Hello,

We sell building-block sets to toy shops and want a motorised one for children from six up: a steam locomotive and a skier, each about a hand's length or two, standing and driving together. The set is sold as four-in-one. Your job is the two lead models; our model builders will work out the other two from the same pieces. We plan 100,000 sets a year.

Each model drives both ways, steers and turns on the spot, and answers the infrared handset we already make. The train's rods and the skier's poles must move as it goes. We want at least 0.15 m/s from the train and 0.05 m/s from the skier, on tables and hard floors, and the skier must not fall over when it is reversed. Children will twist the wheels by hand; nothing may break.

The display box allows a train 115 mm wide and a skier 240 mm tall. A model ready to run may weigh 360 g. It runs at 6 V on ordinary dry cells, at about 2.5 W on average in play, for two hours a set.

Everything must fit our present blocks: 4.0 mm holes on a 6.5 mm grid, blocks 5 mm thick, hole centres 5 mm from the edge. Children build without tools, so a single joint should come apart at 10 to 25 N.

EN 71-1 and EN 62115 apply. Cells must be out of reach without a tool, and whatever fastens their door has to stay with it.

The maker is a toy-block moulder. Its block cavities hold 0.01 mm on fitting sizes, its other tools about 0.1 mm. Assembly is by hand, with screwdrivers and soldering irons; there is no welding equipment. The set should cost no more than 24 dollars to make, without cells.

Regards,
Product manager, construction toys

The designer's answer:

**What the two models have to survive**

1. **The hand is the worst load, not the motor.** A child pushing 30 N at the tread of a 37 mm wheel applies 30 × 0.0186 = 0.56 N m. Driving asks far less. With all 320 g (estimated) on two tyres at a friction of 0.8, the wheels spin at 0.8 × 3.14 N × 0.0186 m / 2 = 23 mN m each.

2. **Two motors per model.** One motor with a steering linkage cannot turn a model on the spot; one motor a side can. The cost aim then asks for one motor block that serves all four places, so its moulds are paid for once.

**Fitting the drive into 115 mm**

3. **The motor lies along the body, not along the axle.** Can, tail and shaft of a 130-size motor are 25 + 2 + 9.5 = 36.5 mm long. Two of them end to end need 73 mm between the side plates, and the train becomes about 127 mm wide. Laid lengthwise with a worm, the block is 19.7 mm thick. Two blocks and their 4.8 mm risers fill exactly 49 mm, seven holes of the grid. Plates, wheels and crank pins bring the train to 102.6 mm.

4. **80 to 1 in three stages.** A single-start worm on 20 teeth, then 11 to 20 and 10 to 22, give 20 × 20/11 × 22/10 = 80. The motor stalls at 3.3 mN m; with 35 % passed through the gears that is 0.09 N m at the output. The running torque of 25 mN m just matches the tyres' grip. Half the ratio would give about half the torque and leave grip unused.

5. **A clutch in every block.** The worm cannot be driven backwards, so 0.56 N m from a hand would put about 73 N on an output tooth, near 90 MPa, which breaks it. The output gear therefore sits loose on its shaft, and a spring holds it against six dogs with 30° ramps. The spring gives 27 N as fitted and 30 N on the dogs' tips. 30 N × 4.4 mm × tan(30° + 8.5°) = 0.105 N m, and the friction of the sliding gear raises that to about 0.13, at most 0.15. This stays above the stalled motor's 0.09, so the clutch should slip only for a hand; the margin is thin and rests on the 35 %.

**Joints a child can pull apart**

6. **Studs tight at the root only.** A stud is 2.7 mm long, 4.03 mm in diameter on its first 1.2 mm and 3.96 beyond. I estimate 13 to 22 N to pull one. Tight over its whole length it would hold about twice as hard. Edge studs are cored from both faces so that their cheeks give. The 0.03 mm interference is possible only because the maker's block tools hold 0.01 mm.

7. **Hexagon shafts, 3.3 mm across flats.** The corners measure 3.81 mm, so one shaft turns in any 4.0 mm block hole and keys into wheels, gears and bushes. Sockets grip on a short land.

**Making the train steer**

8. **Tyres on the middle wheels only.** Six tyred wheels would scrub sideways in a spin. The bare end wheels are 2.6 mm smaller in radius, so the train leans 3.3° onto its rear pair, and rods drive all four. Each rod has three pins at a throw of 6.5 mm, so that the crank holes lie on the grid. A pin's head beside a full hub would need 3.7 + 3.2 = 6.9 mm, so the hub is cut back next to both holes, which leaves at least 0.65 mm of wall around its socket. About 0.2 mm of play in the rod's holes lets it pass dead centre.

9. **A sole bar under each side.** It takes the bottom studs of upright, side plate and cab corner together, so that none turns on a single stud.

**Making the skier stay up**

10. **It walks on gears.** Wheels straight on the motor would run at 0.28 m/s, and reversing that in 0.3 s asks 1.9 m/s². The centre of mass is an estimated 84 mm up and 8.4 mm behind the foot shaft, so the skier tips at 9.81 × 8.4/84 = 1.0 m/s². A 12-tooth pinion on a 36-tooth foot gear cuts the speed to 0.10 m/s, and the same reversal asks 0.7. The controller ramps every change over 0.3 s.

11. **It leans on two tail skids.** The controller on its back puts the weight behind the shaft. The gears carry about 82 %: 0.51 N of thrust at a friction of 0.2, against 0.17 N of skid drag at 0.3.

12. **The poles run by friction.** The right pinion presses 0.8 mm into a tyre on the hip wheel, which turns both cranks. A held pole should make it slip. The right foot gear is keyed to the common shaft and the left one turns on it, so the two motors still steer.

13. **Chest in front of the legs.** The chest plates overlap ten rows of the leg plates. Stacked on top, they would add 68.5 mm to a 216 mm skier and break the 240 mm limit.

**Power and wiring**

14. **Four AAA cells.** Four AA cells side by side are 58 mm wide, against 46 mm inside a seven-hole box, and add about 46 g, which takes a model to 366 g. The door has a tab and one screw. The screw is necked under its head, and the thread below the neck keeps it in the door.

15. **Fuses for stalled motors.** A motor draws 0.27 A running and up to 0.8 A stalled. Each has a resettable fuse that holds 0.3 A and trips by 0.6.

16. **One lead per motor.** Keyed plugs enter the sides of the box. A 2.0 mm sleeve crimped on each wire behind a 1.4 mm slot takes a pull off the solder. No lead crosses a moving joint. The two blocks of a model face opposite ways, so one is wired each way. Foot gears turn against their pinions, so in the skier the two change sides, and one command drives both models alike.

**How each family is made**

At 100,000 sets, moulding in colour removes machining and painting, which serves the cost aim.

- Blocks, wheels, motor housings, eye backs: ABS, injection-moulded. Perforated blocks part in mid-thickness, with the same recess on both faces.
- Controller box: tinted ABS that passes infrared.
- Axles and push-in pins: acetal, moulded lying in the parting face. Output shafts: acetal, with slides for shank and groove.
- Gears: acetal and nylon in turn, so that unlike plastics mesh.
- Bushes: polyethylene, soft enough for a tighter land. Tyres: TPE, stretched on.
- Contacts: phosphor bronze, stamped and nickel-plated. Clutch spring: coiled steel wire. Board: two-layer FR4.
- Bought: motors, capacitors, gear pins, E-clips, screws, sleeves, plugs, sockets, switches, wiggle eyes.

**Order of assembly**

1. Motor block: press two pins into the lid; add first and second gear, then the motor with worm and capacitor, then the shaft with its clutch. Put the shell over all and drive three screws. Screws need no welding plant and let the block be opened again.
2. Controller: contacts, board, cover with two screws, cells, door.
3. Train: build each side with motor, wheels and rod; join them by cross bars and roof; add floor, cowcatcher, deck, boiler and controller; plug in.
4. Skier: left leg, foot shaft, right leg, hip axle, chest, back, controller, head, arms and poles; plug in.

**Check against the brief**

The model below has neither a deeper box for AA cells nor boiler wheels with all holes on the grid. The trial shots from the closer tools, the choice of cells and fuses, the costing and the buyer's answer on the boiler wheels hold up its release.

| Target | Verdict |
|---|---|
| Train 115 mm wide | met, 102.6 over the crank pins |
| Skier 240 mm tall | met, 216 |
| 360 g | estimated 320; to be weighed |
| Speed | 0.20 and 0.07 m/s worked out at running torque; to be tested |
| Both ways, turning on the spot, by the existing handset | to be tested |
| Rods and poles move | rods driven by pins; poles by friction, to be tested |
| Skier stays up | 0.7 against 1.0 m/s² in ramped changes; switching off is not ramped; to be tested |
| Wheels twisted by hand | clutch at 0.105 to 0.15 N m; to be tested |
| Single joints 10 to 25 N | studs estimated at 13 to 22; pins, axles and bushes not worked out; all to be tested. Tools that hold 0.1 mm lose a 0.05 mm grip, so I order those for wheels, gears, shafts, pins, bushes, motor shells and lids, controller cases and eye backs to hold 0.01 on fitting sizes, as the block cavities do; they will cost more. Acetal, nylon and polyethylene shrink more than ABS, so trial shots must show whether they hold it too |
| Fits present blocks | met by size for blocks and studs (4.0 mm holes 6.5 mm apart, 5 mm thick, 5 mm from hole to edge), and by place for the holes in wheels and foot gears; missed by the boiler wheels. Their six holes lie 13 mm from the centre and from each other, so a block meets two neighbours but never all six. Question to the buyer: may they? On the grid, 13 mm either side of the middle, they would push the boiler bars 1 mm into their stands, and both would have to be laid out anew |
| 6 V | met, four dry cells in series: 4 × 1.5 V = 6 V |
| 2.5 W average | missed in non-stop driving: 2 × 0.27 A × 6 V = 3.2 W. If the motors rest a quarter of the time it is 2.4 W, and the controller's 10 mA brings it to 2.5, right at the target. The current in play has to be measured; if the average is higher, the microcontroller must feed the motors less |
| Two hours | missed: it asks 5 Wh, about all that AAA cells hold, with nothing to spare; how far they fall short is to be tested. Four AA cells hold about twice as much, but bring a model to 366 g or more and must lie in two layers in a deeper box, as a wider one would hit the studs behind the cab. Will the buyer take that weight, or a shorter run? |
| EN 71-1, EN 62115 | tool-only door and captive screw provided; to be tested |
| 24 dollars | not costed; shared pieces, one motor block and plastic gears serve it, the closer tools do not. The sum has to be worked out before release |

Weak spots that remain:

- The rod's tail passes about 2.4 mm above the floor, so carpet will catch it.
- Stud grip, and the 0.05 mm grip of the wheels' hexagon sockets, are lost if the tools drift to ordinary 0.1 mm scatter, so the maker has to gauge both in every run.
- The fuses hold only 0.03 A above the running current, and less when warm. This stays open: their hold in the closed box has to be worked out, and if it falls below 0.27 A they must be a size larger that still trips for a stalled motor.
- The shell's wire slot leans only 0.5° where the mould shuts off and will wear there, because a wider slot would let the sleeves through. The mould needs an exchangeable insert at that place.

design.py (build123d, millimetres) builds the pieces and their assembly, and ends with product, the parts list, where each made piece names the folder of its shop programs. Its other words: bodies: what moves as one, the first standing still; joins: how the copies of a body hold; joints: a tree, each at 0 in the pose drawn; loops: pins that close a linkage; couples: gears, screws, belts and cables; rolls: how it runs on the floor; cables: drawn only; order: each copy with the way it comes from, and how far; show: about six seconds of the product at work; along: threaded on before the wire is fixed; yearly: how many are made in a year; spec: the ratings, loads, sizes and flows of such a product; drives: what moves each axis. Part 1 of 3:

FILE: design.py
"""Four-in-one motorised block kit, built as the train and as the skier. Both face -y."""

from functools import cache
from math import acos, asin, atan2, copysign, cos, degrees, hypot, pi, radians, sin, sqrt, tan

from build123d import *


# ---------------------------------------------------------------- the block system
PITCH = 6.5
THICK = 5.0
EDGE = 5.0  # hole centre to the edge of a block
HOLE = 4.0
LARGE_HOLE = 5.6
RING_WALL = 1.0
LARGE_RING = 8.4
RIM = 1.0
RECESS = 1.0
STUD = 4.03  # 0.03 tight in a hole; a block maker holds both to 0.01
STUD_LAND, STUD_PILOT = 1.2, 3.96  # tight at its root only, a stud goes on and off with 13 to 22 N
STUD_HEIGHT = 2.7
STUD_CORE, STUD_CORE_LENGTH, STUD_WEB = 1.6, 1.7, 1.6  # an edge stud is cored from both faces, so that its cheeks give
SOCKET_DEPTH = 2.75  # blind holes of the adapters
LEAD_IN = 0.3
SEAT = 2.9  # straight length of a deep hole
DRAFT, BOSS_DRAFT, WINDOW_DRAFT = 0.5, 1.0, 4.0
PLAY = 0.2  # beside every piece that turns
ELBOW_ANGLE = 45
ELBOW_HOLES = (7, 5)
CORNER_HOLES = (5, 11)
ADAPTER_THICK = 3.8
RISER_THICK = 4.8
ADAPTER_END = 4.5
RISER_END = 4.0
FRAME_THICK = 2.5
FRAME_RECESS = 0.5
FRAME_WIDTH = 11.5
FRAME_END = 5.0
SHORT_FRAME_END = 4.3
LINK_WIDTH = 6.8
LONG_LINK_THICK = 3.5
MOULD_MARK, MOULD_MARK_DEPTH = 1.8, 0.2  # a dimple keeps the mark of a gate or an ejector under the face
SPACER_LENGTH, SPACER_THICK = 27.0, 6.4

# ---------------------------------------------------------------- shafts, wheels, gears and eyes
HEX = 3.3  # across flats; the corners turn in a block hole
HEX_SOCKET, HEX_CLEAR, HEX_LAND = 3.25, 3.36, 2.0  # a socket is tight on one short land only
HEAD = 7.4
HEAD_THICK = 1.3
NECK, NECK_GRIP = 4.0, 2.0  # round length of a pin, and its tight part
NOSE_PIN, CRANK_PIN, LONG_PIN = 9.5, 16.0, 36.0
SHORT_AXLE, MOTOR_AXLE, THROUGH_AXLE = 18.0, 25.0, 75.0
BUSH, BUSH_LENGTH = 7.8, 6.5
BUSH_SOCKET, BUSH_LAND = 3.21, 3.0  # the soft bushes bear a tighter land
HALF_BUSH, HALF_BUSH_WAIST, HALF_BUSH_LENGTH, HALF_BUSH_FLANGE = 9.0, 6.6, 4.5, 1.2
NOTCH, NOTCH_LENGTH, NOTCH_DEPTH = 1.0, 5.6, 0.6  # across the socket in a half bush's face
WHEEL, WHEEL_WIDTH, WHEEL_GROOVE, WHEEL_FLANGE = 32.0, 8.4, 29.4, 2.0
WHEEL_WALL, WHEEL_CUP = 1.4, 26.6
THROW = PITCH  # at the bottom of its stroke the coupling rod's tail is 2.4 above the floor
HUB, HUB_LENGTH = 6.2, 9.6  # the hub stands proud of the rim, which so runs clear of the blocks
HEAD_SEAT, HEAD_SEAT_DEPTH = 7.6, 1.4
TYRE, TYRE_WIDTH, TYRE_RIBS = 37.2, 8.0, 72
TYRE_BORE = 0.978  # of its wheel: a tyre is stretched on, and grows by 0.6
TREAD_GROOVE = 1.0
BOILER, BOILER_BARREL, BOILER_WIDTH, BOILER_FLANGE = 44.0, 42.0, 15.2, 1.0
BOILER_HOLE_RADIUS = 2 * PITCH
BOILER_TYRE, BOILER_TYRE_WIDTH, BOILER_RIBS = 48.6, 14.0, 96
DIMPLE, DIMPLE_RADIUS, DIMPLE_DEPTH = 3.0, 7.0, 0.2
PINION_TEETH, FOOT_TEETH = 12, 36
FOOT_MODULE = 2 * 4 * PITCH / (PINION_TEETH + FOOT_TEETH)  # the pair meshes four holes apart
FOOT_GEAR, FOOT_GEAR_WIDTH, FOOT_GEAR_RIM = 40.8, 5.6, 33.2
PINION, PINION_WIDTH, PINION_SHAFT = 15.8, 6.0, 15.7  # its tips lie 0.5 deep in the hip tyre, 0.8 once that is stretched on
PINION_SHIFT = 0.3
FOOT_DEDENDUM, FOOT_BACKLASH = 1.5, 0.3  # the pair runs free when weight and tyre take up the play of its shafts
PRESSURE_ANGLE = 20
EYE, EYE_THICK, EYE_NECK, EYE_NECK_LENGTH = 16.5, 1.4, 5.6, 5.2
DOME, DOME_HEIGHT, DOME_RADIUS, DOME_WALL, DOME_SEAT = 13.6, 4.6, 8.5, 0.3, 0.3
PUPIL, PUPIL_THICK = 8.4, 0.5

# ---------------------------------------------------------------- motor block: x along it, y to its back, z along the output
BLOCK_LENGTH, BLOCK_WIDTH, BLOCK_FRONT = 42.0, 19.7, -10.0
BLOCK_BACK = 30.4
BLOCK_WALL = 1.3
STEP_AT, STEP_WIDTH, STEP_WALL = 17.5, 17.0, 1.0  # the back is thinner, to pass under a block
FRONT_STUD_Z = 15.5
CAN, CAN_FLATS, CAN_LENGTH = 20.1, 15.1, 25.0  # FA-130 motor
CAN_NOSE, CAN_NOSE_LENGTH, CAN_TAIL, CAN_TAIL_LENGTH = 6.15, 1.6, 10.0, 2.0
MOTOR_SHAFT, MOTOR_SHAFT_LENGTH = 2.0, 9.5
CAN_FACE, CAN_Y, CAN_Z = 7.7, 18.7, 8.1  # the can is 0.35 under the shell's ceiling
CAN_WINDOW, SADDLE_PLAY = 15.4, 0.1  # its other flat stands free in a window of the lid; only its two bosses are held
TERMINAL_Y, TERMINAL_SPAN, TERMINAL_LENGTH = 7.5, 4.4, 1.8
WORM_MODULE, WORM_PITCH_DIAMETER, WORM_LENGTH, WORM_START, WORM_MESH = 0.5, 5.0, 7.7, 10.5, 13.8
WORM_LEAD, WORM_BORE, WORM_DEPTH = pi * WORM_MODULE, 1.95, CAN_FACE + MOTOR_SHAFT_LENGTH - WORM_START
WORM_WHEEL_TEETH, FIRST_PINION_TEETH = 20, 11
SECOND_WHEEL_TEETH, SECOND_PINION_TEETH, OUTPUT_TEETH = 20, 10, 22
SECOND_MODULE, OUTPUT_MODULE = 0.6, 0.7  # with all play taken up, the contact ratios are still 1.14 and 1.10
SHIFT, BACKLASH, DEDENDUM, ROOT_ROUND = 0.25, 0.15, 1.3, 0.3
FIRST_GEAR_Z = (6.9, 9.3, 12.3)  # underside, shoulder and top
SECOND_GEAR_Z = (9.5, 12.1, 16.9)
OUTPUT_GEAR_Z = (12.8, 16.9)
OUTPUT_SHAFT_Z = (1.5, 4.2, 12.4, 19.6)  # foot, top of the lid's bearing, floor of the socket, and face
OUTPUT_FLANGE, OUTPUT_CORE, OUTPUT_BORE = 12.0, 2.0, 6.3  # the gear turns in its bore in an overload only
# The worm locks itself, so a clutch gives way when a hand turns a wheel. Gears and dogs are greased with silicone grease; with the
# friction of the sliding gear's teeth and bore, the dogs ride over at 0.105 to 0.15 N m (friction 0.1 to 0.2)
SLIP_TORQUE = 0.13
DOGS, DOG_WIDTH, DOG_HEIGHT, DOG_RAMP, DOG_REACH = 6, 2.0, 0.4, 30, 5.6
SPRING, SPRING_WIRE, SPRING_COILS, SPRING_FREE = 8.6, 1.0, 3, 11.0  # 27 N as fitted, 30 N on the dogs' tips
CLIP_GROOVE, CLIP, CLIP_THICK, CLIP_Z = 4.0, 9.0, 0.7, 4.7  # DIN 6799, small enough to pass the second gear
SPRING_FITTED = OUTPUT_GEAR_Z[0] - CLIP_Z - CLIP_THICK
GEAR_PIN, GEAR_PIN_LENGTH, GEAR_PIN_Z = 2.0, 16.0, 2.6
GEAR_BORE, PIN_SEAT, PIN_GUIDE, PIN_BOSS, PIN_LEAD_IN = 2.2, 1.97, 2.05, 4.4, 0.4  # tight in the lid, free in the shell
SCREW, SCREW_LENGTH, PILOT, SCREW_CLEAR = 2.2, 9.5, 1.75, 2.4
BOSS, WELL, WELL_BORE, WELL_FLOOR = 4.4, 6.6, 4.7, 1.2
BLOCK_SCREWS = [(-14.5, -3.5), (16.1, -5.1), (15.6, 25.5)]
BLOCK_BOSS_Z = 7.0
LEAD_SLOT_X, LEAD_SLOT, LEAD_SLOT_FROM, LEAD_SLOT_TO = -18.45, 1.4, 5.0, 11.1
SLEEVE, SLEEVE_LENGTH = 2.0, 1.5
RATIO = WORM_WHEEL_TEETH * SECOND_WHEEL_TEETH / FIRST_PINION_TEETH * OUTPUT_TEETH / SECOND_PINION_TEETH
MOTOR_RPM = 11500

# ---------------------------------------------------------------- controller: x across, y up, z from the perforated face to the back
BOX_COLUMNS, BOX_ROWS = 7, 13
BOX_WIDTH, BOX_HEIGHT = (BOX_COLUMNS - 1) * PITCH + 2 * EDGE, (BOX_ROWS - 1) * PITCH + 2 * EDGE
BOX_DEPTH, BOX_SEAM, BOX_WALL = 16.7, 9.6, 1.4
BOX_FLOOR = 3.7  # its stud holes are blind, so that no wire reaches a contact or the board
PARTITION_Y = 1.5 * PITCH
CONTACT_WALL_Y, CONTACT_WALL, CONTACT_WALL_TOP, CONTACT_SLOT = -40.06, 1.2, 12.7, 0.8
CELL, CELL_LENGTH, CELL_SPACING, CELL_Z = 10.3, 44.3, 11.2, 9.05  # IEC LR03 (AAA)
CELL_X = [(k - 1.5) * CELL_SPACING for k in range(4)]
CELL_Y = (PARTITION_Y + CONTACT_WALL_Y) / 2
BRIDGES = [(-CELL_SPACING, CONTACT_WALL_Y), (CELL_SPACING, CONTACT_WALL_Y), (0, PARTITION_Y)]
CRADLE_Y, CRADLE_TOP = (-0.5 * PITCH, -4.5 * PITCH), 6.7
STRIP, CLIP_RADIUS, CLIP_LEG, FOLD_RADIUS, FOLD_Z = 0.2, 0.63, 4.0, 0.4, 4.5
TONGUE, TONGUE_LEAN, TONGUE_WIDTH, BRIDGE_WEB = 5.8, 9.5, 5.0, 2.0
TIP, TIP_BEND = 1.6, 50  # the tongue's tip leans back, to lead the cell in
DOOR_JOINT_Y, DOOR_TAB, DOOR_TAB_WIDTH, DOOR_SCREW_Y = 8.0, 2.5, 20.0, -40.3
DOOR_BOSS_Z, COVER_FLOOR = 13.65, 2.2
DOOR_SCREW_LENGTH, DOOR_THREAD, DOOR_NECK = 10.5, 4.5, 1.5  # the neck is long enough for the thread to leave the case
BOARD_WIDTH, BOARD_HEIGHT, BOARD_THICK, BOARD_Y, BOARD_Z = 45.0, 29.0, 1.2, 27.5, 7.0
BOARD_TOP = BOARD_Z + BOARD_THICK
BOARD_SCREWS = [(-2 * PITCH, 3 * PITCH), (2 * PITCH, 3 * PITCH)]
BOARD_POSTS = [(-1.5 * PITCH, 5.5 * PITCH), (1.5 * PITCH, 5.5 * PITCH)]
PIN_PITCH, HEADER_X, HEADER_Y, HEADER_HOLE = 2.0, 17.4, 5 * PITCH, 0.75  # JST PH side-entry socket
HEADER_LENGTH, HEADER_WIDTH, HEADER_HEIGHT, HEADER_WALL = 6.25, 5.9, 4.8, 0.6  # its mouth lies inside the box's wall
HEADER_PIN, HEADER_PIN_LENGTH = 0.5, 5.0
PLUG_ROOT, PLUG_KEY, PLUG_PLAY = 1.6, 1.0, 0.5
PLUG_LENGTH, PLUG_WIDTH, PLUG_THICK = 8.0, 8.0, 4.8
PLUG_END = BOX_WIDTH / 2 + PLAY + PLUG_LENGTH - HEADER_X
SWITCH_Y, SWITCH_BODY, SWITCH_KNOB, SWITCH_TRAVEL = 38.0, (8.6, 4.3, 4.4), 2.0, 2.0
SWITCH_PINS = [(-4.1, 1.5), (-2.0, 0.8), (0.0, 0.8), (2.0, 0.8), (4.1, 1.5)]  # place and hole
SUPPLY_PADS, SUPPLY_HOLE = [(x, 14.8) for x in CELL_X[::3]], 0.85
WIRE, SUPPLY_WIRE = 1.2, 1.0

X, Y, Z = Vector(1, 0, 0), Vector(0, 1, 0), Vector(0, 0, 1)
UP = (Align.CENTER, Align.CENTER, Align.MIN)
DOWN = (Align.CENTER, Align.CENTER, Align.MAX)


# ================================================================ shared features
def row(count):
    """Places of a centred row of holes."""
    return [(k - (count - 1) / 2) * PITCH for k in range(count)]


def span(count):
    """Outer size of a block with so many holes."""
    return (count - 1) * PITCH + 2 * EDGE


def polar(radius, angle):
    return Vector(radius * cos(radians(angle)), radius * sin(radians(angle)))


def crossing(a, ra, b, rb):
    """The point at ra from a and rb from b that lies right of the line from a to b."""
    d = (b - a).length
    along = (ra**2 - rb**2 + d**2) / (2 * d)
    way = (b - a) / d
    return a + way * along + Vector(way.Y, -way.X) * sqrt(ra**2 - along**2)


def taper(height):
    """What a round drafted face gains or loses over a height."""
    return height * tan(radians(BOSS_DRAFT))


@cache
def stud():
    with BuildPart() as part:
        with BuildSketch(Plane.XZ):
            Polygon((0, 0), (STUD / 2, 0), (STUD / 2, STUD_LAND), (STUD_PILOT / 2, STUD_LAND + LEAD_IN), (STUD_PILOT / 2, STUD_HEIGHT - LEAD_IN),
                    (STUD_PILOT / 2 - LEAD_IN, STUD_HEIGHT), (0, STUD_HEIGHT), align=None)
        revolve(axis=Axis.Z)
    return part.part


@cache
def edge_stud():
    """A stud with a pocket on each side of its y."""
    with BuildPart() as part:
        add(stud())
        with GridLocations(0, STUD_WEB + STUD, 1, 2):
            Box(STUD_CORE, STUD, STUD_CORE_LENGTH, align=UP, mode=Mode.SUBTRACT)
    return part.part


def lead_in(diameter, mouth, way, size=LEAD_IN):
    """The chamfer at the mouth of a hole that runs from there along z, up (1) or down (-1)."""
    with BuildPart() as part:
        with Locations(Plane((0, 0, mouth), z_dir=way * Z)):
            Cone(diameter / 2 + size, diameter / 2 - size, 2 * size, align=UP)
    return part.part


def bore(diameter, low, high):
    """A through hole along z with a lead-in at both ends."""
    radius = diameter / 2
    with BuildPart() as part:
        with BuildSketch(Plane.XZ):
            Polygon((0, low), (radius + LEAD_IN, low), (radius, low + LEAD_IN), (radius, high - LEAD_IN), (radius + LEAD_IN, high), (0, high), align=None)
        revolve(axis=Axis.Z)
    return part.part


def post(diameter, root, tip):
    """A drafted round boss along z, of that diameter at its tip."""
    with BuildPart() as part:
        with Locations(Plane((0, 0, root), z_dir=Z if tip > root else -Z)):
            Cone(diameter / 2 + taper(abs(tip - root)), diameter / 2, abs(tip - root), align=UP)
    return part.part


def cored(diameter, mouth, floor, seat, lead=LEAD_IN):
    """A blind hole along z with a lead-in: straight at its seat, which is its mouth or its floor, and drafted beyond."""
    other = floor if seat == mouth else mouth
    knee = seat + copysign(SEAT, other - seat) if abs(other - seat) > 1.5 * SEAT else other
    with BuildPart() as part:
        with Locations((0, 0, (seat + knee) / 2)):
            Cylinder(diameter / 2, abs(knee - seat))
        if knee != other:
            add(post(diameter - 2 * taper(abs(floor - knee)), knee, floor) if seat == mouth else post(diameter, mouth, knee))
        add(lead_in(diameter, mouth, copysign(1, floor - mouth), lead))
    return part.part


def rib(x0, x1, y0, y1, root, tip):
    """A drafted wall or block along z, of those sizes at its tip."""
    with BuildPart() as part:
        with BuildSketch(Plane.XY.offset(tip)):
            with Locations(((x0 + x1) / 2, (y0 + y1) / 2)):
                Rectangle(x1 - x0, y1 - y0)
        extrude(amount=root - tip, taper=-DRAFT)
    return part.part


def hexagon(flats):
    with BuildSketch() as sketch:
        RegularPolygon(flats / 2, 6, major_radius=False)
    return sketch.sketch


def socket(low, high, land_from, land=HEX_LAND, tight=HEX_SOCKET):
    """A hexagon hole along z that keys a shaft over its whole length and grips it on one land."""
    with BuildPart() as part:
        for start, end, flats in ((low, land_from, HEX_CLEAR), (land_from, land_from + land, tight), (land_from + land, high, HEX_CLEAR)):
            if end - start > 0.01:
                extrude(hexagon(flats).moved(Pos(Z=start)), amount=end - start)
    return part.part


def perforated(outline, holes, large, studs):
    """A block: ringed holes through a rimmed outline, and studs (place, way) on its edges."""
    with BuildSketch() as pocket:
        add(outline)
        offset(amount=-RIM, kind=Kind.INTERSECTION)
        with Locations(*holes):
            Circle(HOLE / 2 + RING_WALL, mode=Mode.SUBTRACT)
        if large:
            with Locations(*large):
                Circle(LARGE_RING / 2, mode=Mode.SUBTRACT)
    with BuildSketch() as section:
        add(outline)
        with Locations(*holes):
            Circle(HOLE / 2, mode=Mode.SUBTRACT)
        if large:
            with Locations(*large):
                Circle(LARGE_HOLE / 2, mode=Mode.SUBTRACT)
    with BuildPart() as part:
        extrude(section.sketch.moved(Pos(Z=-THICK / 2)), amount=THICK, dir=Z)
        for side in (1, -1):
            extrude(pocket.sketch.moved(Pos(Z=side * THICK / 2)), amount=RECESS, dir=-side * Z, mode=Mode.SUBTRACT)
        with Locations(*[Plane(place, x_dir=Z.cross(way), z_dir=way) for place, way in studs]):
            add(edge_stud())
    return part.part


def block(columns, rows, top=None, bottom=None, right=None, left=None, large=()):
    """A rectangular block. Each edge has studs at every second hole, from hole 0 or hole 1, or none."""
    xs, ys = row(columns), row(rows)
    studs = []
    for first, way, places, reach in ((top, Y, xs, span(rows)), (bottom, -Y, xs, span(rows)), (right, X, ys, span(columns)), (left, -X, ys, span(columns))):
        if first is not None:
            studs += [(way * reach / 2 + (X if way.Y else Y) * place, way) for place in places[first::2]]
    with BuildSketch() as outline:
        Rectangle(span(columns), span(rows))
    return perforated(outline.sketch, [(x, y) for x in xs for y in ys], [(k * PITCH, 0) for k in large], studs)


def adapter(holes, thick, end):
    """Blind holes below, studs above at every second hole."""
    with BuildPart() as part:
        Box((holes - 1) * PITCH + 2 * end, 2 * EDGE, thick, align=UP)
        chamfer(part.faces().sort_by(Axis.Z)[-1].edges(), LEAD_IN)
        with BuildSketch():
            Rectangle((holes - 1) * PITCH + 2 * (end - RIM), 2 * (EDGE - RIM))
            with GridLocations(PITCH, 0, holes, 1):
                Circle(HOLE / 2 + RING_WALL, mode=Mode.SUBTRACT)
        extrude(amount=RECESS, mode=Mode.SUBTRACT)
        with GridLocations(PITCH, 0, holes, 1):
            Cylinder(HOLE / 2, SOCKET_DEPTH, align=UP, mode=Mode.SUBTRACT)
        with Locations(*[(x, 0, thick) for x in row(holes)[::2]]):
            add(stud())
    return part.part


def flat_frame(holes, width, end):
    """A thin strip with a rim and ringed holes on both faces."""
    length = (holes - 1) * PITCH + 2 * end
    with BuildPart() as part:
        Box(length, width, FRAME_THICK)
        for side in (1, -1):
            with BuildSketch(Plane.XY.offset(side * FRAME_THICK / 2)):
                Rectangle(length - 2 * RIM, width - 2 * RIM)
                with GridLocations(PITCH, 0, holes, 1):
                    Circle(HOLE / 2 + RING_WALL - 0.1, mode=Mode.SUBTRACT)
            extrude(amount=-side * FRAME_RECESS, mode=Mode.SUBTRACT)
        with GridLocations(PITCH, 0, holes, 1):
            Cylinder(HOLE / 2, FRAME_THICK, mode=Mode.SUBTRACT)
    return part.part


def stud_link(count, thick=FRAME_THICK):
    """Studs in turn above and below a round-ended strip."""
    with BuildPart() as part:
        with BuildSketch():
            SlotCenterToCenter((count - 1) * PITCH, LINK_WIDTH)
        extrude(amount=thick / 2, both=True, taper=DRAFT if thick > FRAME_THICK else 0)
        for side, places in ((1, row(count)[::2]), (-1, row(count)[1::2])):
            with Locations(*[Plane((x, 0, side * thick / 2), z_dir=side * Z) for x in places]):
                add(stud())
    return part.part


def tie(holes):
    """A narrow round-ended strip that goes over the edge studs of several blocks."""
    with BuildPart() as part:
        with BuildSketch():
            SlotCenterToCenter((holes - 1) * PITCH, LINK_WIDTH)
        extrude(amount=FRAME_THICK, dir=Z)
        fillet(part.faces().sort_by(Axis.Z)[-1].edges(), RIM)
        with GridLocations(PITCH, 0, holes, 1):
            Cylinder(HOLE / 2, FRAME_THICK, align=UP, mode=Mode.SUBTRACT)
    return part.part


def shaft(length, head=False, neck=0.0):
    """A hexagon shaft from z = 0 down, with or without a head above and a round neck below it."""
    with BuildPart() as part:
        extrude(hexagon(HEX), amount=-length)
        ends = part.faces().filter_by(Axis.Z).sort_by(Axis.Z)
        chamfer(ends[0].edges() if head else ends.edges(), LEAD_IN)
        if head:
            with BuildSketch(Plane.XZ):
                Polygon((0, 0), (STUD / 2, 0), (HEAD / 2, 0.05), (HEAD / 2, HEAD_THICK - LEAD_IN), (HEAD / 2 - LEAD_IN, HEAD_THICK - 0.05), (0, HEAD_THICK), align=None)
            revolve(axis=Axis.Z)
        if neck:
            with BuildSketch(Plane.XZ):
                Polygon((0, 0), (0, -neck), (STUD_PILOT / 2, -neck), (STUD_PILOT / 2, -NECK_GRIP - LEAD_IN), (STUD / 2, -NECK_GRIP), (STUD / 2, 0), align=None)
            revolve(axis=Axis.Z)
    return part.part


def gear_outline(module, teeth, shift=0.0, tip=None, backlash=BACKLASH, dedendum=DEDENDUM):
    """Involute teeth of 20 degrees with rounded roots, the first on +x."""
    pitch_radius, angle = module * teeth / 2, radians(PRESSURE_ANGLE)
    base, root = pitch_radius * cos(angle), pitch_radius - (dedendum - shift) * module
    tip = tip / 2 if tip else pitch_radius + (1 + shift) * module
    thickness = module * (pi / 2 + 2 * shift * tan(angle)) - backlash / 2

    def half(radius):
        roll = acos(base / max(radius, base))
        return degrees(thickness / (2 * pitch_radius) + tan(angle) - angle - tan(roll) + roll)

    foot, step = root + ROOT_ROUND * module, 360 / teeth
    start = base if base > foot + 0.05 else foot
    with BuildSketch() as sketch:
        with BuildLine():
            for centre in (k * step for k in range(teeth)):
                for side in (-1, 1):
                    ThreePointArc(*[polar(r, centre + side * half(r)) for r in (start, 0.55 * start + 0.45 * tip, tip)])
                    if start > foot:
                        Line(polar(foot, centre + side * half(start)), polar(start, centre + side * half(start)))
                ThreePointArc(polar(tip, centre - half(tip)), polar(tip, centre), polar(tip, centre + half(tip)))
                ThreePointArc(polar(foot, centre + half(start)), polar(root, centre + step / 2), polar(foot, centre + step - half(start)))
        make_face()
    return sketch.sketch


def tread(diameter, ribs):
    with BuildSketch() as sketch:
        Circle(diameter / 2)
        with PolarLocations(diameter / 2, ribs, start_angle=180 / ribs):
            Circle(TREAD_GROOVE / 2, mode=Mode.SUBTRACT)
    return sketch.sketch


# ================================================================ blocks
def make_plate_5x11():
    return block(11, 5, top=1, bottom=1, large=(-5, 0, 5))


def make_plate_5x9():
    return block(9, 5, top=0, bottom=1, right=1, left=1)


def make_plate_5x7():
    return block(7, 5, top=1, bottom=0, right=1, left=0)


def make_plate_5x5():
    return block(5, 5, top=0, bottom=1, right=1, left=0)


def make_plate_3x21():
    return block(21, 3, top=0, bottom=1, right=1, left=0)


def make_plate_3x11():
    return block(11, 3, bottom=0, right=0, left=1)


def make_plate_3x5():
    return block(5, 3, top=0, bottom=1, right=1, left=1)


def make_bar_1x21():
    return block(21, 1, top=0, bottom=1, right=0, left=0)


def make_bar_1x11():
    return block(11, 1, top=0, bottom=1, right=0, left=0, large=(0,))


def make_bar_1x7():
    return block(7, 1, top=0, bottom=1, right=0, left=0)


def make_bar_1x5():
    return block(5, 1, top=0, bottom=1, right=0, left=0)


def make_strip_1x11():
    return block(11, 1, right=0, left=0)


def make_strip_1x5():
    return block(5, 1, right=0, left=0)


def make_corner_90():
    """Origin in the corner hole; the short arm points to -x, the long one to -y."""
    short, long = ([-k * PITCH for k in range(count)] for count in CORNER_HOLES)
    with BuildSketch() as outline:
        Polygon((EDGE, EDGE), (short[-1] - EDGE, EDGE), (short[-1] - EDGE, -EDGE), (-EDGE, -EDGE), (-EDGE, long[-1] - EDGE), (EDGE, long[-1] - EDGE), align=None)
    studs = [((x, EDGE), Y) for x in short[::2]] + [((x, -EDGE), -Y) for x in short[2::2]] + [((short[-1] - EDGE, 0), -X)]
    studs += [((EDGE, y), X) for y in long[::2]] + [((-EDGE, y), -X) for y in long[3::2]] + [((0, long[-1] - EDGE), -Y)]
    return perforated(outline.sketch, [(x, 0) for x in short] + [(0, y) for y in long[1:]], [(short[2], 0)], studs)


def make_elbow_135():
    """Origin where the arms' centre lines meet; the long arm points to +x, the short one bends to -y."""
    arms = [(X, Y, ELBOW_HOLES[0]), (polar(1, 180 + ELBOW_ANGLE), polar(1, 90 + ELBOW_ANGLE), ELBOW_HOLES[1])]
    holes, large, studs, ends = [], [], [], []
    for way, out, count in arms:
        places = [way * (EDGE + k * PITCH) for k in range(count)]
        holes += places
        large.append(places[count // 2])
        studs += [(p + out * EDGE, out) for p in places[::2]] + [(p - out * EDGE, -out) for p in places[1::2]] + [(way * span(count), way)]
        ends.append([way * span(count) + out * side * EDGE for side in (1, -1)])
    knee = Vector(-EDGE * tan(radians(ELBOW_ANGLE / 2)), EDGE)
    with BuildSketch() as outline:
        Polygon(knee, *ends[1], -knee, *ends[0][::-1], align=None)
    return perforated(outline.sketch, holes, large, studs)


def make_frame_21():
    return flat_frame(21, FRAME_WIDTH, FRAME_END)


def make_frame_5():
    return flat_frame(5, FRAME_WIDTH, SHORT_FRAME_END)


def make_tie_11():
    return tie(11)


def make_tie_15():
    return tie(15)


def make_adapter_7():
    with BuildPart() as part:
        add(adapter(7, ADAPTER_THICK, ADAPTER_END))
        with Locations((0, -EDGE / 2, ADAPTER_THICK)):
            Cylinder(MOULD_MARK / 2, MOULD_MARK_DEPTH, align=DOWN, mode=Mode.SUBTRACT)
    return part.part


def make_adapter_5():
    return adapter(5, ADAPTER_THICK, EDGE)


def make_adapter_3():
    return adapter(3, ADAPTER_THICK, EDGE)


def make_riser_7():
    with BuildPart() as part:
        Box(6 * PITCH + 2 * RISER_END, 2 * EDGE - 2 * RIM, RISER_THICK, align=UP)
        with GridLocations(PITCH, 0, 7, 1):
            Cylinder(HOLE / 2, SOCKET_DEPTH, align=UP, mode=Mode.SUBTRACT)
        with Locations(*[(x, 0, RISER_THICK) for x in row(7)[::2]]):
            add(stud())
    return part.part


def make_spacer():
    """Three holes, and a blind hole in each end for a stud."""
    with BuildPart() as part:
        with BuildSketch():
            Rectangle(SPACER_LENGTH, 2 * EDGE - 2 * RIM)
        extrude(amount=SPACER_THICK / 2, both=True, taper=DRAFT)
        with GridLocations(PITCH, 0, 3, 1):
            Cylinder(HOLE / 2, SPACER_THICK, mode=Mode.SUBTRACT)
        with Locations(*[Plane(X * side * SPACER_LENGTH / 2, z_dir=-side * X) for side in (1, -1)]):
            Cylinder(HOLE / 2, SOCKET_DEPTH + RIM, align=UP, mode=Mode.SUBTRACT)
    return part.part


def make_link_5():
    return stud_link(5, LONG_LINK_THICK)


def make_link_4():
    return stud_link(4)


# ================================================================ shafts and bushes
def make_crank_pin():
    return shaft(CRANK_PIN, head=True, neck=NECK)


def make_nose_pin():
    return shaft(NOSE_PIN, head=True, neck=NECK)


def make_short_axle():
    return shaft(SHORT_AXLE, head=True)


def make_motor_axle():
    return shaft(MOTOR_AXLE, head=True)


def make_through_axle():
    return shaft(THROUGH_AXLE, head=True)


def make_long_pin():
    return shaft(LONG_PIN, head=True, neck=NECK)


def make_bush():
    with BuildPart() as part:
        add(post(BUSH - 2 * taper(BUSH_LENGTH), 0, BUSH_LENGTH))
        fillet(part.edges().filter_by(GeomType.CIRCLE).sort_by(Axis.Z)[-1], 0.6)
        add(socket(0, BUSH_LENGTH, BUSH_LENGTH - BUSH_LAND, BUSH_LAND, BUSH_SOCKET), mode=Mode.SUBTRACT)
    return part.part


def make_half_bush():
    with BuildPart() as part:
        Cylinder(HALF_BUSH / 2, HALF_BUSH_LENGTH, align=UP)
        with BuildSketch(Plane.XY.offset(HALF_BUSH_FLANGE)):
            Circle(HALF_BUSH / 2)
            Circle(HALF_BUSH_WAIST / 2, mode=Mode.SUBTRACT)
        extrude(amount=HALF_BUSH_LENGTH - 2 * HALF_BUSH_FLANGE, mode=Mode.SUBTRACT)
        add(socket(0, HALF_BUSH_LENGTH, HALF_BUSH_LENGTH - BUSH_LAND, BUSH_LAND, BUSH_SOCKET), mode=Mode.SUBTRACT)
        with Locations((0, 0, HALF_BUSH_LENGTH)):
            Box(NOTCH_LENGTH, NOTCH, NOTCH_DEPTH, align=DOWN, mode=Mode.SUBTRACT)
    return part.part


# ================================================================ wheels, gears and eyes
def make_wheel():
    """A grooved cup, its flat face on z = 0 and its open side to -z."""
    outer, groove, cup = WHEEL / 2, WHEEL_GROOVE / 2, WHEEL_CUP / 2
    with BuildPart() as part:
        with BuildSketch(Plane.XZ):
            Polygon((0, 0), (outer - LEAD_IN, 0), (outer, -LEAD_IN), (outer, -WHEEL_FLANGE), (groove, -WHEEL_FLANGE - LEAD_IN),
                    (groove, WHEEL_FLANGE + LEAD_IN - WHEEL_WIDTH), (outer, WHEEL_FLANGE - WHEEL_WIDTH), (outer, -WHEEL_WIDTH),
                    (cup + taper(WHEEL_WIDTH), -WHEEL_WIDTH), (cup, -WHEEL_WALL), (0, -WHEEL_WALL), align=None)
        revolve(axis=Axis.Z)
        add(post(HUB, -WHEEL_WALL, -HUB_LENGTH))
        Cylinder(THROW - HOLE / 2 - LEAD_IN, NECK, align=DOWN)
        with Locations(*[place for side in (1, -1) for place in ((side * THROW, 0), (side * PITCH, side * PITCH))]):
            Cylinder(HOLE / 2 + RING_WALL, NECK, align=DOWN)
            Cylinder(HOLE / 2, NECK, align=DOWN, mode=Mode.SUBTRACT)
        with Locations((THROW, 0), (-THROW, 0)):  # the hub is cut back, so that the crank pins' heads pass it
            add(post(HEAD + PLAY, -HUB_LENGTH, -NECK), mode=Mode.SUBTRACT)
        with Locations((-PITCH, PITCH)):
            Cylinder(MOULD_MARK / 2, MOULD_MARK_DEPTH, align=DOWN, mode=Mode.SUBTRACT)
        add(post(HEAD_SEAT, 0, -HEAD_SEAT_DEPTH), mode=Mode.SUBTRACT)
        add(socket(-HUB_LENGTH, -HEAD_SEAT_DEPTH, -HEAD_SEAT_DEPTH - HEX_LAND), mode=Mode.SUBTRACT)
    return part.part


def make_tyre():
    """Ribbed outside; a bead inside lies in the wheel's groove. Centred on z = 0."""
    seat, bead, half = TYRE_BORE * WHEEL / 2, TYRE_BORE * WHEEL_GROOVE / 2, WHEEL_WIDTH / 2 - WHEEL_FLANGE
    with BuildPart() as part:
        extrude(tread(TYRE, TYRE_RIBS).moved(Pos(Z=-TYRE_WIDTH / 2)), amount=TYRE_WIDTH)
        with BuildSketch(Plane.XZ):
            Polygon((0, -TYRE_WIDTH / 2), (seat, -TYRE_WIDTH / 2), (seat, -half), (bead, LEAD_IN - half), (bead, half - LEAD_IN), (seat, half),
                    (seat, TYRE_WIDTH / 2), (0, TYRE_WIDTH / 2), align=None)
        revolve(axis=Axis.Z, mode=Mode.SUBTRACT)
    return part.part


def make_large_wheel():
    """Flat face on z = 0, open side to -z; six tubes take studs from either side."""
    outer, barrel = BOILER / 2, BOILER_BARREL / 2
    with BuildPart() as part:
        with BuildSketch(Plane.XZ):
            Polygon((0, 0), (outer - LEAD_IN, 0), (outer, -LEAD_IN), (outer, -BOILER_FLANGE), (barrel, -BOILER_FLANGE),
                    (barrel - taper(BOILER_WIDTH), -BOILER_WIDTH), (barrel - WHEEL_WALL, -BOILER_WIDTH),
                    (barrel - WHEEL_WALL - taper(BOILER_WIDTH), -WHEEL_WALL), (0, -WHEEL_WALL), align=None)
        revolve(axis=Axis.Z)
        add(post(HUB + PLAY, -WHEEL_WALL, -BOILER_WIDTH))
        with PolarLocations(BOILER_HOLE_RADIUS, 6, start_angle=30):
            add(post(HOLE + 2 * RING_WALL + PLAY, -WHEEL_WALL, -BOILER_WIDTH))
            add(post(HOLE - 2 * taper(BOILER_WIDTH - 2 * SOCKET_DEPTH), SOCKET_DEPTH - BOILER_WIDTH, -SOCKET_DEPTH), mode=Mode.SUBTRACT)
            with Locations((0, 0, 0), (0, 0, SOCKET_DEPTH - BOILER_WIDTH)):
                Cylinder(HOLE / 2, SOCKET_DEPTH, align=DOWN, mode=Mode.SUBTRACT)
        with PolarLocations(DIMPLE_RADIUS, 4, start_angle=45):
            Cylinder(DIMPLE / 2, DIMPLE_DEPTH, align=DOWN, mode=Mode.SUBTRACT)
        add(socket(-BUSH_LENGTH, 0, -HEX_LAND), mode=Mode.SUBTRACT)
        add(post(HOLE, -BOILER_WIDTH, -BUSH_LENGTH), mode=Mode.SUBTRACT)  # relief behind the hexagon
    return part.part


def make_large_tyre():
    """In the frame of its wheel; a rebate takes the wheel's flange."""
    front, flange, barrel = -LEAD_IN, TYRE_BORE * BOILER / 2, TYRE_BORE * BOILER_BARREL / 2
    with BuildPart() as part:
        extrude(tread(BOILER_TYRE, BOILER_RIBS).moved(Pos(Z=front)), amount=-BOILER_TYRE_WIDTH)
        with BuildSketch(Plane.XZ):
            Polygon((0, 0), (flange, 0), (flange, -BOILER_FLANGE), (barrel, -BOILER_FLANGE),
                    (barrel - taper(BOILER_WIDTH), -BOILER_WIDTH), (0, -BOILER_WIDTH), align=None)
        revolve(axis=Axis.Z, mode=Mode.SUBTRACT)
    return part.part


def foot_gear(centre):
    """Centred on z = 0, with ringed holes and hexagon sockets in a recessed web, and that hole in its hub."""
    sockets = [(x, y) for x in (PITCH, -PITCH) for y in (PITCH, -PITCH)]
    holes = [polar(2 * PITCH, 90 * k) for k in range(4)]
    with BuildPart() as part:
        extrude(gear_outline(FOOT_MODULE, FOOT_TEETH, -PINION_SHIFT, FOOT_GEAR, FOOT_BACKLASH, FOOT_DEDENDUM).moved(Pos(Z=-FOOT_GEAR_WIDTH / 2)), amount=FOOT_GEAR_WIDTH, dir=Z)
        for side in (1, -1):
            with BuildSketch(Plane.XY.offset(side * FOOT_GEAR_WIDTH / 2)):
                Circle(FOOT_GEAR_RIM / 2)
                Circle(HUB / 2 + LEAD_IN, mode=Mode.SUBTRACT)
                with Locations(*holes, *sockets):
                    Circle(HOLE / 2 + RING_WALL, mode=Mode.SUBTRACT)
            extrude(amount=-side * RECESS, mode=Mode.SUBTRACT)
        with Locations(*holes):
            Cylinder(HOLE / 2, FOOT_GEAR_WIDTH, mode=Mode.SUBTRACT)
        with Locations(*sockets):
            add(socket(-FOOT_GEAR_WIDTH / 2, FOOT_GEAR_WIDTH / 2, -HEX_LAND / 2), mode=Mode.SUBTRACT)
        add(centre, mode=Mode.SUBTRACT)
    return part.part


def make_foot_gear():
    """Keyed to the foot shaft."""
    return foot_gear(socket(-FOOT_GEAR_WIDTH / 2, FOOT_GEAR_WIDTH / 2, -HEX_LAND / 2))


def make_left_foot_gear():
    """Its round bore turns on the foot shaft, so that the two motors steer."""
    return foot_gear(bore(HOLE, -FOOT_GEAR_WIDTH / 2, FOOT_GEAR_WIDTH / 2))


def make_pinion():
    """Teeth from z = 0 up; its own hexagon shaft, goes down into the motor block."""
    with BuildPart() as part:
        extrude(gear_outline(FOOT_MODULE, PINION_TEETH, PINION_SHIFT, PINION, FOOT_BACKLASH, FOOT_DEDENDUM), amount=PINION_WIDTH, dir=Z)
        with BuildSketch(Plane.XY.offset(PINION_WIDTH)):
            Circle(HUB / 2 + LEAD_IN)
            Circle(HOLE / 2, mode=Mode.SUBTRACT)
        extrude(amount=-SOCKET_DEPTH, mode=Mode.SUBTRACT)
        add(shaft(PINION_SHAFT + 1).moved(Pos(Z=1)))
    return part.part


def make_eye_back():
    """The neck stands on z = 0, the peg below it."""
    top = EYE_NECK_LENGTH + EYE_THICK
    with BuildPart() as part:
        add(post(EYE_NECK, EYE_NECK_LENGTH, 0))
        with Locations((0, 0, EYE_NECK_LENGTH)):
            Cylinder(EYE / 2, EYE_THICK, align=UP)
        with Locations((0, 0, top)):
            Cylinder(DOME / 2 + 0.05, DOME_SEAT - 0.05, align=DOWN, mode=Mode.SUBTRACT)
        with Locations(-Plane.XY):
            add(stud())
        add(post(1.6, -STUD_HEIGHT, EYE_NECK_LENGTH - RIM), mode=Mode.SUBTRACT)  # core
    return part.part


def make_eye_dome():
    with BuildPart() as part:
        for wall, mode in ((0, Mode.ADD), (DOME_WALL, Mode.SUBTRACT)):
            with BuildPart(mode=mode):
                Cone(DOME / 2 - wall, DOME / 2 - wall - 2 * LEAD_IN, DOME_HEIGHT, align=UP)
                with Locations((0, 0, DOME_HEIGHT - DOME_RADIUS)):
                    Sphere(DOME_RADIUS - wall, rotation=(0, 90, 0), mode=Mode.INTERSECT)
    return part.part


def make_pupil():
    with BuildPart() as part:
        Cylinder(PUPIL / 2, PUPIL_THICK, align=UP)
    return part.part


# ================================================================ motor block
FIRST_AXIS = Vector(WORM_MESH, CAN_Y - (WORM_PITCH_DIAMETER + WORM_MODULE * WORM_WHEEL_TEETH) / 2)
SECOND_AXIS = crossing(Vector(0, 0), OUTPUT_MODULE * (SECOND_PINION_TEETH + OUTPUT_TEETH) / 2, FIRST_AXIS, SECOND_MODULE * (FIRST_PINION_TEETH + SECOND_WHEEL_TEETH) / 2)
CAN_END = CAN_FACE - CAN_LENGTH
TAG_Z = [CAN_Z + side * TERMINAL_SPAN / 2 for side in (1, -1)]
BLOCK_INSIDE = (BLOCK_WALL - BLOCK_LENGTH / 2, BLOCK_LENGTH / 2 - BLOCK_WALL, BLOCK_FRONT + BLOCK_WALL, BLOCK_BACK - BLOCK_WALL)
SADDLES = [(CAN_FACE + 0.2, CAN_FACE + 1.2, CAN_NOSE), (CAN_END - 1.2, CAN_END - 0.2, CAN_TAIL)]  # from, to, and the boss that each holds


def saddles(root, tip):
    """Two ribs, notched for the bosses at the motor's ends."""
    with BuildPart() as part:
        for x0, x1, boss in SADDLES:
            add(rib(x0, x1, CAN_Y - boss / 2 - 1, CAN_Y + boss / 2 + 1, root, tip))
            with Locations(((x0 + x1) / 2, CAN_Y, CAN_Z)):
                Cylinder((boss + SADDLE_PLAY) / 2, 2, rotation=(0, 90, 0), mode=Mode.SUBTRACT)
    return part.part


def lead_slot():
    """The slot in the shell's back wall through which the two wires leave."""
    return rib(LEAD_SLOT_X - LEAD_SLOT / 2, LEAD_SLOT_X + LEAD_SLOT / 2, BLOCK_BACK - 1.5 * BLOCK_WALL, BLOCK_BACK + BLOCK_WALL, 0, LEAD_SLOT_TO)


def make_motor_shell():
    """Open at z = 0; studs on its outer face and on its front."""
    ceiling, low_ceiling, pin_room = BLOCK_WIDTH - BLOCK_WALL, STEP_WIDTH - STEP_WALL, GEAR_PIN_Z + GEAR_PIN_LENGTH + PLAY
    with BuildPart() as room:
        with BuildSketch():
            with Locations((0, (BLOCK_FRONT + BLOCK_BACK) / 2)):
                Rectangle(BLOCK_LENGTH - 2 * BLOCK_WALL, BLOCK_BACK - BLOCK_FRONT - 2 * BLOCK_WALL)
        extrude(amount=ceiling, taper=DRAFT)
        with Locations((0, STEP_AT - BLOCK_WALL, low_ceiling)):
            Box(BLOCK_LENGTH, BLOCK_BACK, BLOCK_WIDTH, align=(Align.CENTER, Align.MIN, Align.MIN), mode=Mode.SUBTRACT)
    with BuildPart() as part:
        with BuildSketch():
            with Locations((0, (BLOCK_FRONT + BLOCK_BACK) / 2)):
                Rectangle(BLOCK_LENGTH, BLOCK_BACK - BLOCK_FRONT)
        extrude(amount=BLOCK_WIDTH, taper=DRAFT)
        with Locations((0, STEP_AT, STEP_WIDTH)):
            Box(BLOCK_LENGTH, BLOCK_BACK, BLOCK_WIDTH, align=(Align.CENTER, Align.MIN, Align.MIN), mode=Mode.SUBTRACT)
        chamfer(part.edges().filter_by(lambda e: e.length > STEP_WIDTH - 1 and abs(e.tangent_at().Z) > 0.9), LEAD_IN)
        add(room.part, mode=Mode.SUBTRACT)
        add(saddles(low_ceiling + 0.4, CAN_Z + 0.05))
        for x0, x1, boss in SADDLES:
            add(rib(x0, x1, CAN_Y - boss / 2 - 1, STEP_AT - BLOCK_WALL + 0.3, ceiling, low_ceiling - 1))
        for x, y in BLOCK_SCREWS:
            root = ceiling if y < STEP_AT else low_ceiling
            with Locations((x, y)):
                add(post(BOSS, root, BLOCK_BOSS_Z))
                add(cored(PILOT, BLOCK_BOSS_Z, low_ceiling - 0.1, seat=BLOCK_BOSS_Z), mode=Mode.SUBTRACT)
        for axis, gear_top in ((FIRST_AXIS, FIRST_GEAR_Z[2]), (SECOND_AXIS, SECOND_GEAR_Z[2])):
            with Locations(axis):
                add(post(PIN_BOSS, ceiling, gear_top + PLAY))
                add(cored(PIN_GUIDE, gear_top + PLAY, pin_room, seat=pin_room, lead=PIN_LEAD_IN), mode=Mode.SUBTRACT)
        with Locations((0, 0, BLOCK_WIDTH)):
            Cylinder((HUB + PLAY) / 2, BLOCK_WALL, align=DOWN, mode=Mode.SUBTRACT)
        add(lead_slot(), mode=Mode.SUBTRACT)
        with Locations(*[(x, 2 * PITCH, BLOCK_WIDTH) for x in row(5)[::2]], *[(x, 0, BLOCK_WIDTH) for x in row(5)[::4]]):
            add(stud())
        with Locations(*[Plane((x, BLOCK_FRONT + 0.2, FRONT_STUD_Z), z_dir=-Y) for x in row(5)[::4]]):
            add(stud())
    return part.part


def make_motor_lid():
    """Carries the gears on two pins and the motor on two saddles, and lies flush inside the shell's rim."""
    x0, x1, y0, y1 = BLOCK_INSIDE
    with BuildPart() as part:
        with Locations(((x0 + x1) / 2, (y0 + y1) / 2, 0)):
            Box(x1 - x0 - PLAY, y1 - y0 - PLAY, BLOCK_WALL, align=UP)
        chamfer(part.faces().sort_by(Axis.Z)[-1].edges(), LEAD_IN)
        with Locations((CAN_FACE - CAN_LENGTH / 2, CAN_Y)):
            Box(CAN_LENGTH + PLAY, CAN_WINDOW, BLOCK_WALL, align=UP, mode=Mode.SUBTRACT)
        add(saddles(BLOCK_WALL, CAN_Z - 0.05))
        add(rib(LEAD_SLOT_X - LEAD_SLOT / 2 + 0.1, LEAD_SLOT_X + LEAD_SLOT / 2 - 0.1, y1 - 2 * LEAD_IN, BLOCK_BACK - 0.1, 0, LEAD_SLOT_FROM))
        with Locations(*BLOCK_SCREWS):
            add(post(WELL, BLOCK_WALL - 2 * LEAD_IN, BLOCK_BOSS_Z))
            add(post(WELL_BORE, 0, BLOCK_BOSS_Z - WELL_FLOOR), mode=Mode.SUBTRACT)
            Cylinder(SCREW_CLEAR / 2, BLOCK_BOSS_Z, align=UP, mode=Mode.SUBTRACT)
        for axis, underside in ((FIRST_AXIS, FIRST_GEAR_Z[0]), (SECOND_AXIS, SECOND_GEAR_Z[0])):
            with Locations(axis):
                add(post(PIN_BOSS, BLOCK_WALL, underside - PLAY))
                add(cored(PIN_SEAT, underside - PLAY, GEAR_PIN_Z, seat=GEAR_PIN_Z, lead=PIN_LEAD_IN), mode=Mode.SUBTRACT)
        foot, top = OUTPUT_SHAFT_Z[:2]
        add(post(HUB + PLAY + 2 * WELL_FLOOR, BLOCK_WALL, top))
        add(cored(HUB + PLAY, top, foot - PLAY, seat=top), mode=Mode.SUBTRACT)
    return part.part


def make_worm():
    """One right-handed start; the groove crosses +x at z = 0. It is pressed on until the shaft meets the floor of its bore."""
    outer, root = WORM_PITCH_DIAMETER / 2 + WORM_MODULE, WORM_PITCH_DIAMETER / 2 - DEDENDUM * WORM_MODULE

    def half(radius):
        return (WORM_LEAD + BACKLASH) / 4 + (radius - WORM_PITCH_DIAMETER / 2) * tan(radians(PRESSURE_ANGLE))

    with BuildPart() as turn:
        with BuildSketch(Plane.XZ):
            Polygon((root, -half(root)), (outer + 0.1, -half(outer + 0.1)), (outer + 0.1, half(outer + 0.1)), (root, half(root)), align=None)
        sweep(path=Edge.make_helix(WORM_LEAD, WORM_LEAD, outer), is_frenet=True)
    with BuildPart() as part:
        Cylinder(outer, WORM_LENGTH, rotation=(0, 0, 90), align=UP)
        for k in range(-1, 6):
            add(turn.part.moved(Pos(Z=k * WORM_LEAD)), mode=Mode.SUBTRACT)
        Cylinder(WORM_BORE / 2, WORM_DEPTH, align=UP, mode=Mode.SUBTRACT)
        add(lead_in(WORM_BORE, 0, 1), mode=Mode.SUBTRACT)
    return part.part


def make_first_gear():
    """Worm wheel and spur pinion in one."""
    low, shoulder, top = FIRST_GEAR_Z
    slant = (shoulder - low) / 2 * WORM_MODULE / WORM_PITCH_DIAMETER
    twist = degrees(slant / (WORM_MODULE * WORM_WHEEL_TEETH))
    middle, end = gear_outline(WORM_MODULE, WORM_WHEEL_TEETH), gear_outline(WORM_MODULE, WORM_WHEEL_TEETH, backlash=BACKLASH + 2 * slant)
    with BuildPart() as part:
        # Each flank follows the worm's lead on one side of the middle and is straight on the other, so that it draws
        loft([end.moved(Pos(Z=low) * Rot(Z=-twist)), middle.moved(Pos(Z=(low + shoulder) / 2)), end.moved(Pos(Z=shoulder) * Rot(Z=twist))], ruled=True)
        extrude(gear_outline(SECOND_MODULE, FIRST_PINION_TEETH, SHIFT).moved(Pos(Z=shoulder)), amount=top - shoulder, dir=Z)
        add(bore(GEAR_BORE, low, top), mode=Mode.SUBTRACT)
    return part.part


def make_second_gear():
    low, shoulder, top = SECOND_GEAR_Z
    with BuildPart() as part:
        extrude(gear_outline(SECOND_MODULE, SECOND_WHEEL_TEETH, -SHIFT).moved(Pos(Z=low)), amount=shoulder - low, dir=Z)
        extrude(gear_outline(OUTPUT_MODULE, SECOND_PINION_TEETH, SHIFT).moved(Pos(Z=shoulder)), amount=top - shoulder, dir=Z)
        add(bore(GEAR_BORE, low, top), mode=Mode.SUBTRACT)
    return part.part


def dogs(play=0.0):
    """The clutch's ramped teeth, which hang from the shaft's flange into the face of the gear."""
    top, half, depth = OUTPUT_GEAR_Z[1], DOG_WIDTH / 2 + play, DOG_HEIGHT + play
    tip = half - depth / tan(radians(DOG_RAMP))
    with BuildPart() as dog:
        with BuildSketch(Plane.YZ):
            Polygon((-half, top), (-tip, top - depth), (tip, top - depth), (half, top), align=None)
        extrude(amount=DOG_REACH + 4 * play, dir=X)
    with BuildPart() as part:
        with PolarLocations(0, DOGS):
            add(dog.part)
    return part.part

def make_output_gear():
    """Loose on the output shaft; the spring holds it up against the dogs."""
    underside, top = OUTPUT_GEAR_Z
    with BuildPart() as part:
        extrude(gear_outline(OUTPUT_MODULE, OUTPUT_TEETH, -SHIFT).moved(Pos(Z=underside)), amount=top - underside, dir=Z)
        add(dogs(play=0.04), mode=Mode.SUBTRACT)
        add(bore(OUTPUT_BORE, underside, top), mode=Mode.SUBTRACT)
    return part.part


def make_output_shaft():
    """Runs in lid and shell, and takes a hexagon axle."""
    foot, _, floor, face = OUTPUT_SHAFT_Z
    with BuildPart() as part:
        with Locations((0, 0, foot)):
            Cylinder(HUB / 2, face - foot, align=UP)
        chamfer(part.edges().filter_by(GeomType.CIRCLE), LEAD_IN)
        with Locations((0, 0, OUTPUT_GEAR_Z[1])):
            Cylinder(OUTPUT_FLANGE / 2, BLOCK_WIDTH - BLOCK_WALL - PLAY - OUTPUT_GEAR_Z[1], align=UP)
        add(dogs())
        with BuildSketch(Plane.XY.offset(CLIP_Z)):
            Circle(HUB)
            Circle(CLIP_GROOVE / 2, mode=Mode.SUBTRACT)
        extrude(amount=CLIP_THICK + 0.05, mode=Mode.SUBTRACT)
        add(post(OUTPUT_CORE, foot, floor - BLOCK_WALL), mode=Mode.SUBTRACT)
        add(socket(floor, face, floor, HEX_LAND + 0.8), mode=Mode.SUBTRACT)
    return part.part


def make_clutch_spring():
    with BuildPart() as part:
        Cylinder(SPRING / 2, SPRING_FITTED, align=UP)
        Cylinder(SPRING / 2 - SPRING_WIRE, SPRING_FITTED, align=UP, mode=Mode.SUBTRACT)
    return part.part


def make_e_clip():
    with BuildPart() as part:
        with BuildSketch():
            Circle(CLIP / 2)
            Circle(CLIP_GROOVE / 2, mode=Mode.SUBTRACT)
            Rectangle(CLIP, 0.84 * CLIP_GROOVE, align=(Align.MIN, Align.CENTER), mode=Mode.SUBTRACT)
        extrude(amount=CLIP_THICK)
    return part.part


def make_sleeve():
    """Crimped on a wire behind the shell's slot, it takes a pull off the solder."""
    with BuildPart() as part:
        Cylinder(SLEEVE / 2, SLEEVE_LENGTH, align=UP)
        Cylinder(WIRE / 2, SLEEVE_LENGTH, align=UP, mode=Mode.SUBTRACT)
    return part.part


def make_motor_can():
    """130-size motor: front face on z = 0, flats across y, two solder tags on the end cap."""
    with BuildPart() as part:
        with BuildSketch():
            Circle(CAN / 2)
            Rectangle(CAN, CAN_FLATS, mode=Mode.INTERSECT)
        extrude(amount=-CAN_LENGTH)
        chamfer(part.faces().sort_by(Axis.Z)[-1].edges(), 0.5)
        Cylinder(CAN_NOSE / 2, CAN_NOSE_LENGTH, align=UP)
        with Locations((0, 0, -CAN_LENGTH)):
            Cylinder(CAN_TAIL / 2, CAN_TAIL_LENGTH, align=DOWN)
            with Locations(*[(TERMINAL_Y, side * TERMINAL_SPAN / 2) for side in (1, -1)]):
                Box(1.6, 0.3, TERMINAL_LENGTH, align=DOWN)
        with Locations((0, 0, -1)):
            Cylinder(6.7, 18, align=DOWN, mode=Mode.SUBTRACT)
        with Locations((0, 0, -CAN_LENGTH - 1)):
            Cylinder(MOTOR_SHAFT / 2 + 0.02, 2 * CAN_LENGTH, align=UP, mode=Mode.SUBTRACT)
    return part.part


def make_motor_rotor():
    with BuildPart() as part:
        with Locations((0, 0, MOTOR_SHAFT_LENGTH)):
            Cylinder(MOTOR_SHAFT / 2, MOTOR_SHAFT_LENGTH + CAN_LENGTH + 0.8, align=DOWN)
        chamfer(part.edges().filter_by(GeomType.CIRCLE).sort_by(Axis.Z)[-1], PLAY)
        with Locations((0, 0, -10)):
            Cylinder(6.4, 11)
            Cylinder(2.2, 17.6)
    return part.part


def make_capacitor():
    """Axial 100 nF capacitor, cut to lie between the motor's tags."""
    with BuildPart() as part:
        Cylinder(0.8, 2.8)
        Cylinder(0.25, TERMINAL_SPAN - 0.3)
    return part.part


def make_gear_pin():
    with BuildPart() as part:
        Cylinder(GEAR_PIN / 2, GEAR_PIN_LENGTH, align=UP)
        chamfer(part.edges().filter_by(GeomType.CIRCLE), 0.2)
    return part.part


def screw(shank):
    """A cross-recessed pan head on z = 0, over a shank of that profile."""
    with BuildPart() as part:
        with BuildSketch(Plane.XZ):
            Polygon(*shank, (2.1, 0), (2.1, 1.06), (1.4, 1.83), (0, 1.83), align=None)
        revolve(axis=Axis.Z)
        with Locations((0, 0, 1.83)):
            Box(2.2, 0.5, 1.0, align=DOWN, mode=Mode.SUBTRACT)
            Box(0.5, 2.2, 1.0, align=DOWN, mode=Mode.SUBTRACT)
    return part.part


def make_screw():
    return screw([(0, -SCREW_LENGTH), (0.2, -SCREW_LENGTH), (SCREW / 2, 1.76 - SCREW_LENGTH), (SCREW / 2, 0)])


def make_door_screw():
    """Captive: blunt, threaded at its tip only, and necked from there to the head."""
    tip, thread = -DOOR_SCREW_LENGTH, DOOR_THREAD - DOOR_SCREW_LENGTH
    return screw([(0, tip), (SCREW / 2 - LEAD_IN, tip), (SCREW / 2, tip + LEAD_IN), (SCREW / 2, thread), (DOOR_NECK / 2, thread), (DOOR_NECK / 2, 0)])


# ================================================================ controller
def tray(outer_at, floor_at):
    """The box's walls from the seam to one of its faces, with that face."""
    with BuildPart() as part:
        with BuildSketch(Plane.XY.offset(BOX_SEAM)):
            RectangleRounded(BOX_WIDTH, BOX_HEIGHT, 1.0)
        extrude(amount=outer_at - BOX_SEAM, taper=DRAFT)
        with BuildSketch(Plane.XY.offset(BOX_SEAM)):
            Rectangle(BOX_WIDTH - 2 * BOX_WALL, BOX_HEIGHT - 2 * BOX_WALL)
        extrude(amount=floor_at - BOX_SEAM, taper=DRAFT, mode=Mode.SUBTRACT)
    return part.part


def plug_ways():
    """Windows in the side walls for the mouths of the two sockets, widest at the seam."""
    with BuildPart() as part:
        for end in (BOARD_TOP - PLUG_PLAY / 2, BOARD_TOP + HEADER_HEIGHT + PLUG_PLAY / 2):
            with BuildSketch(Plane.XY.offset(BOX_SEAM)):
                with Locations(*[(side * (BOX_WIDTH - BOX_WALL) / 2, HEADER_Y) for side in (1, -1)]):
                    Rectangle(2 * BOX_WALL, HEADER_WIDTH + 2 * PLUG_PLAY)
            extrude(amount=end - BOX_SEAM, taper=WINDOW_DRAFT)
    return part.part
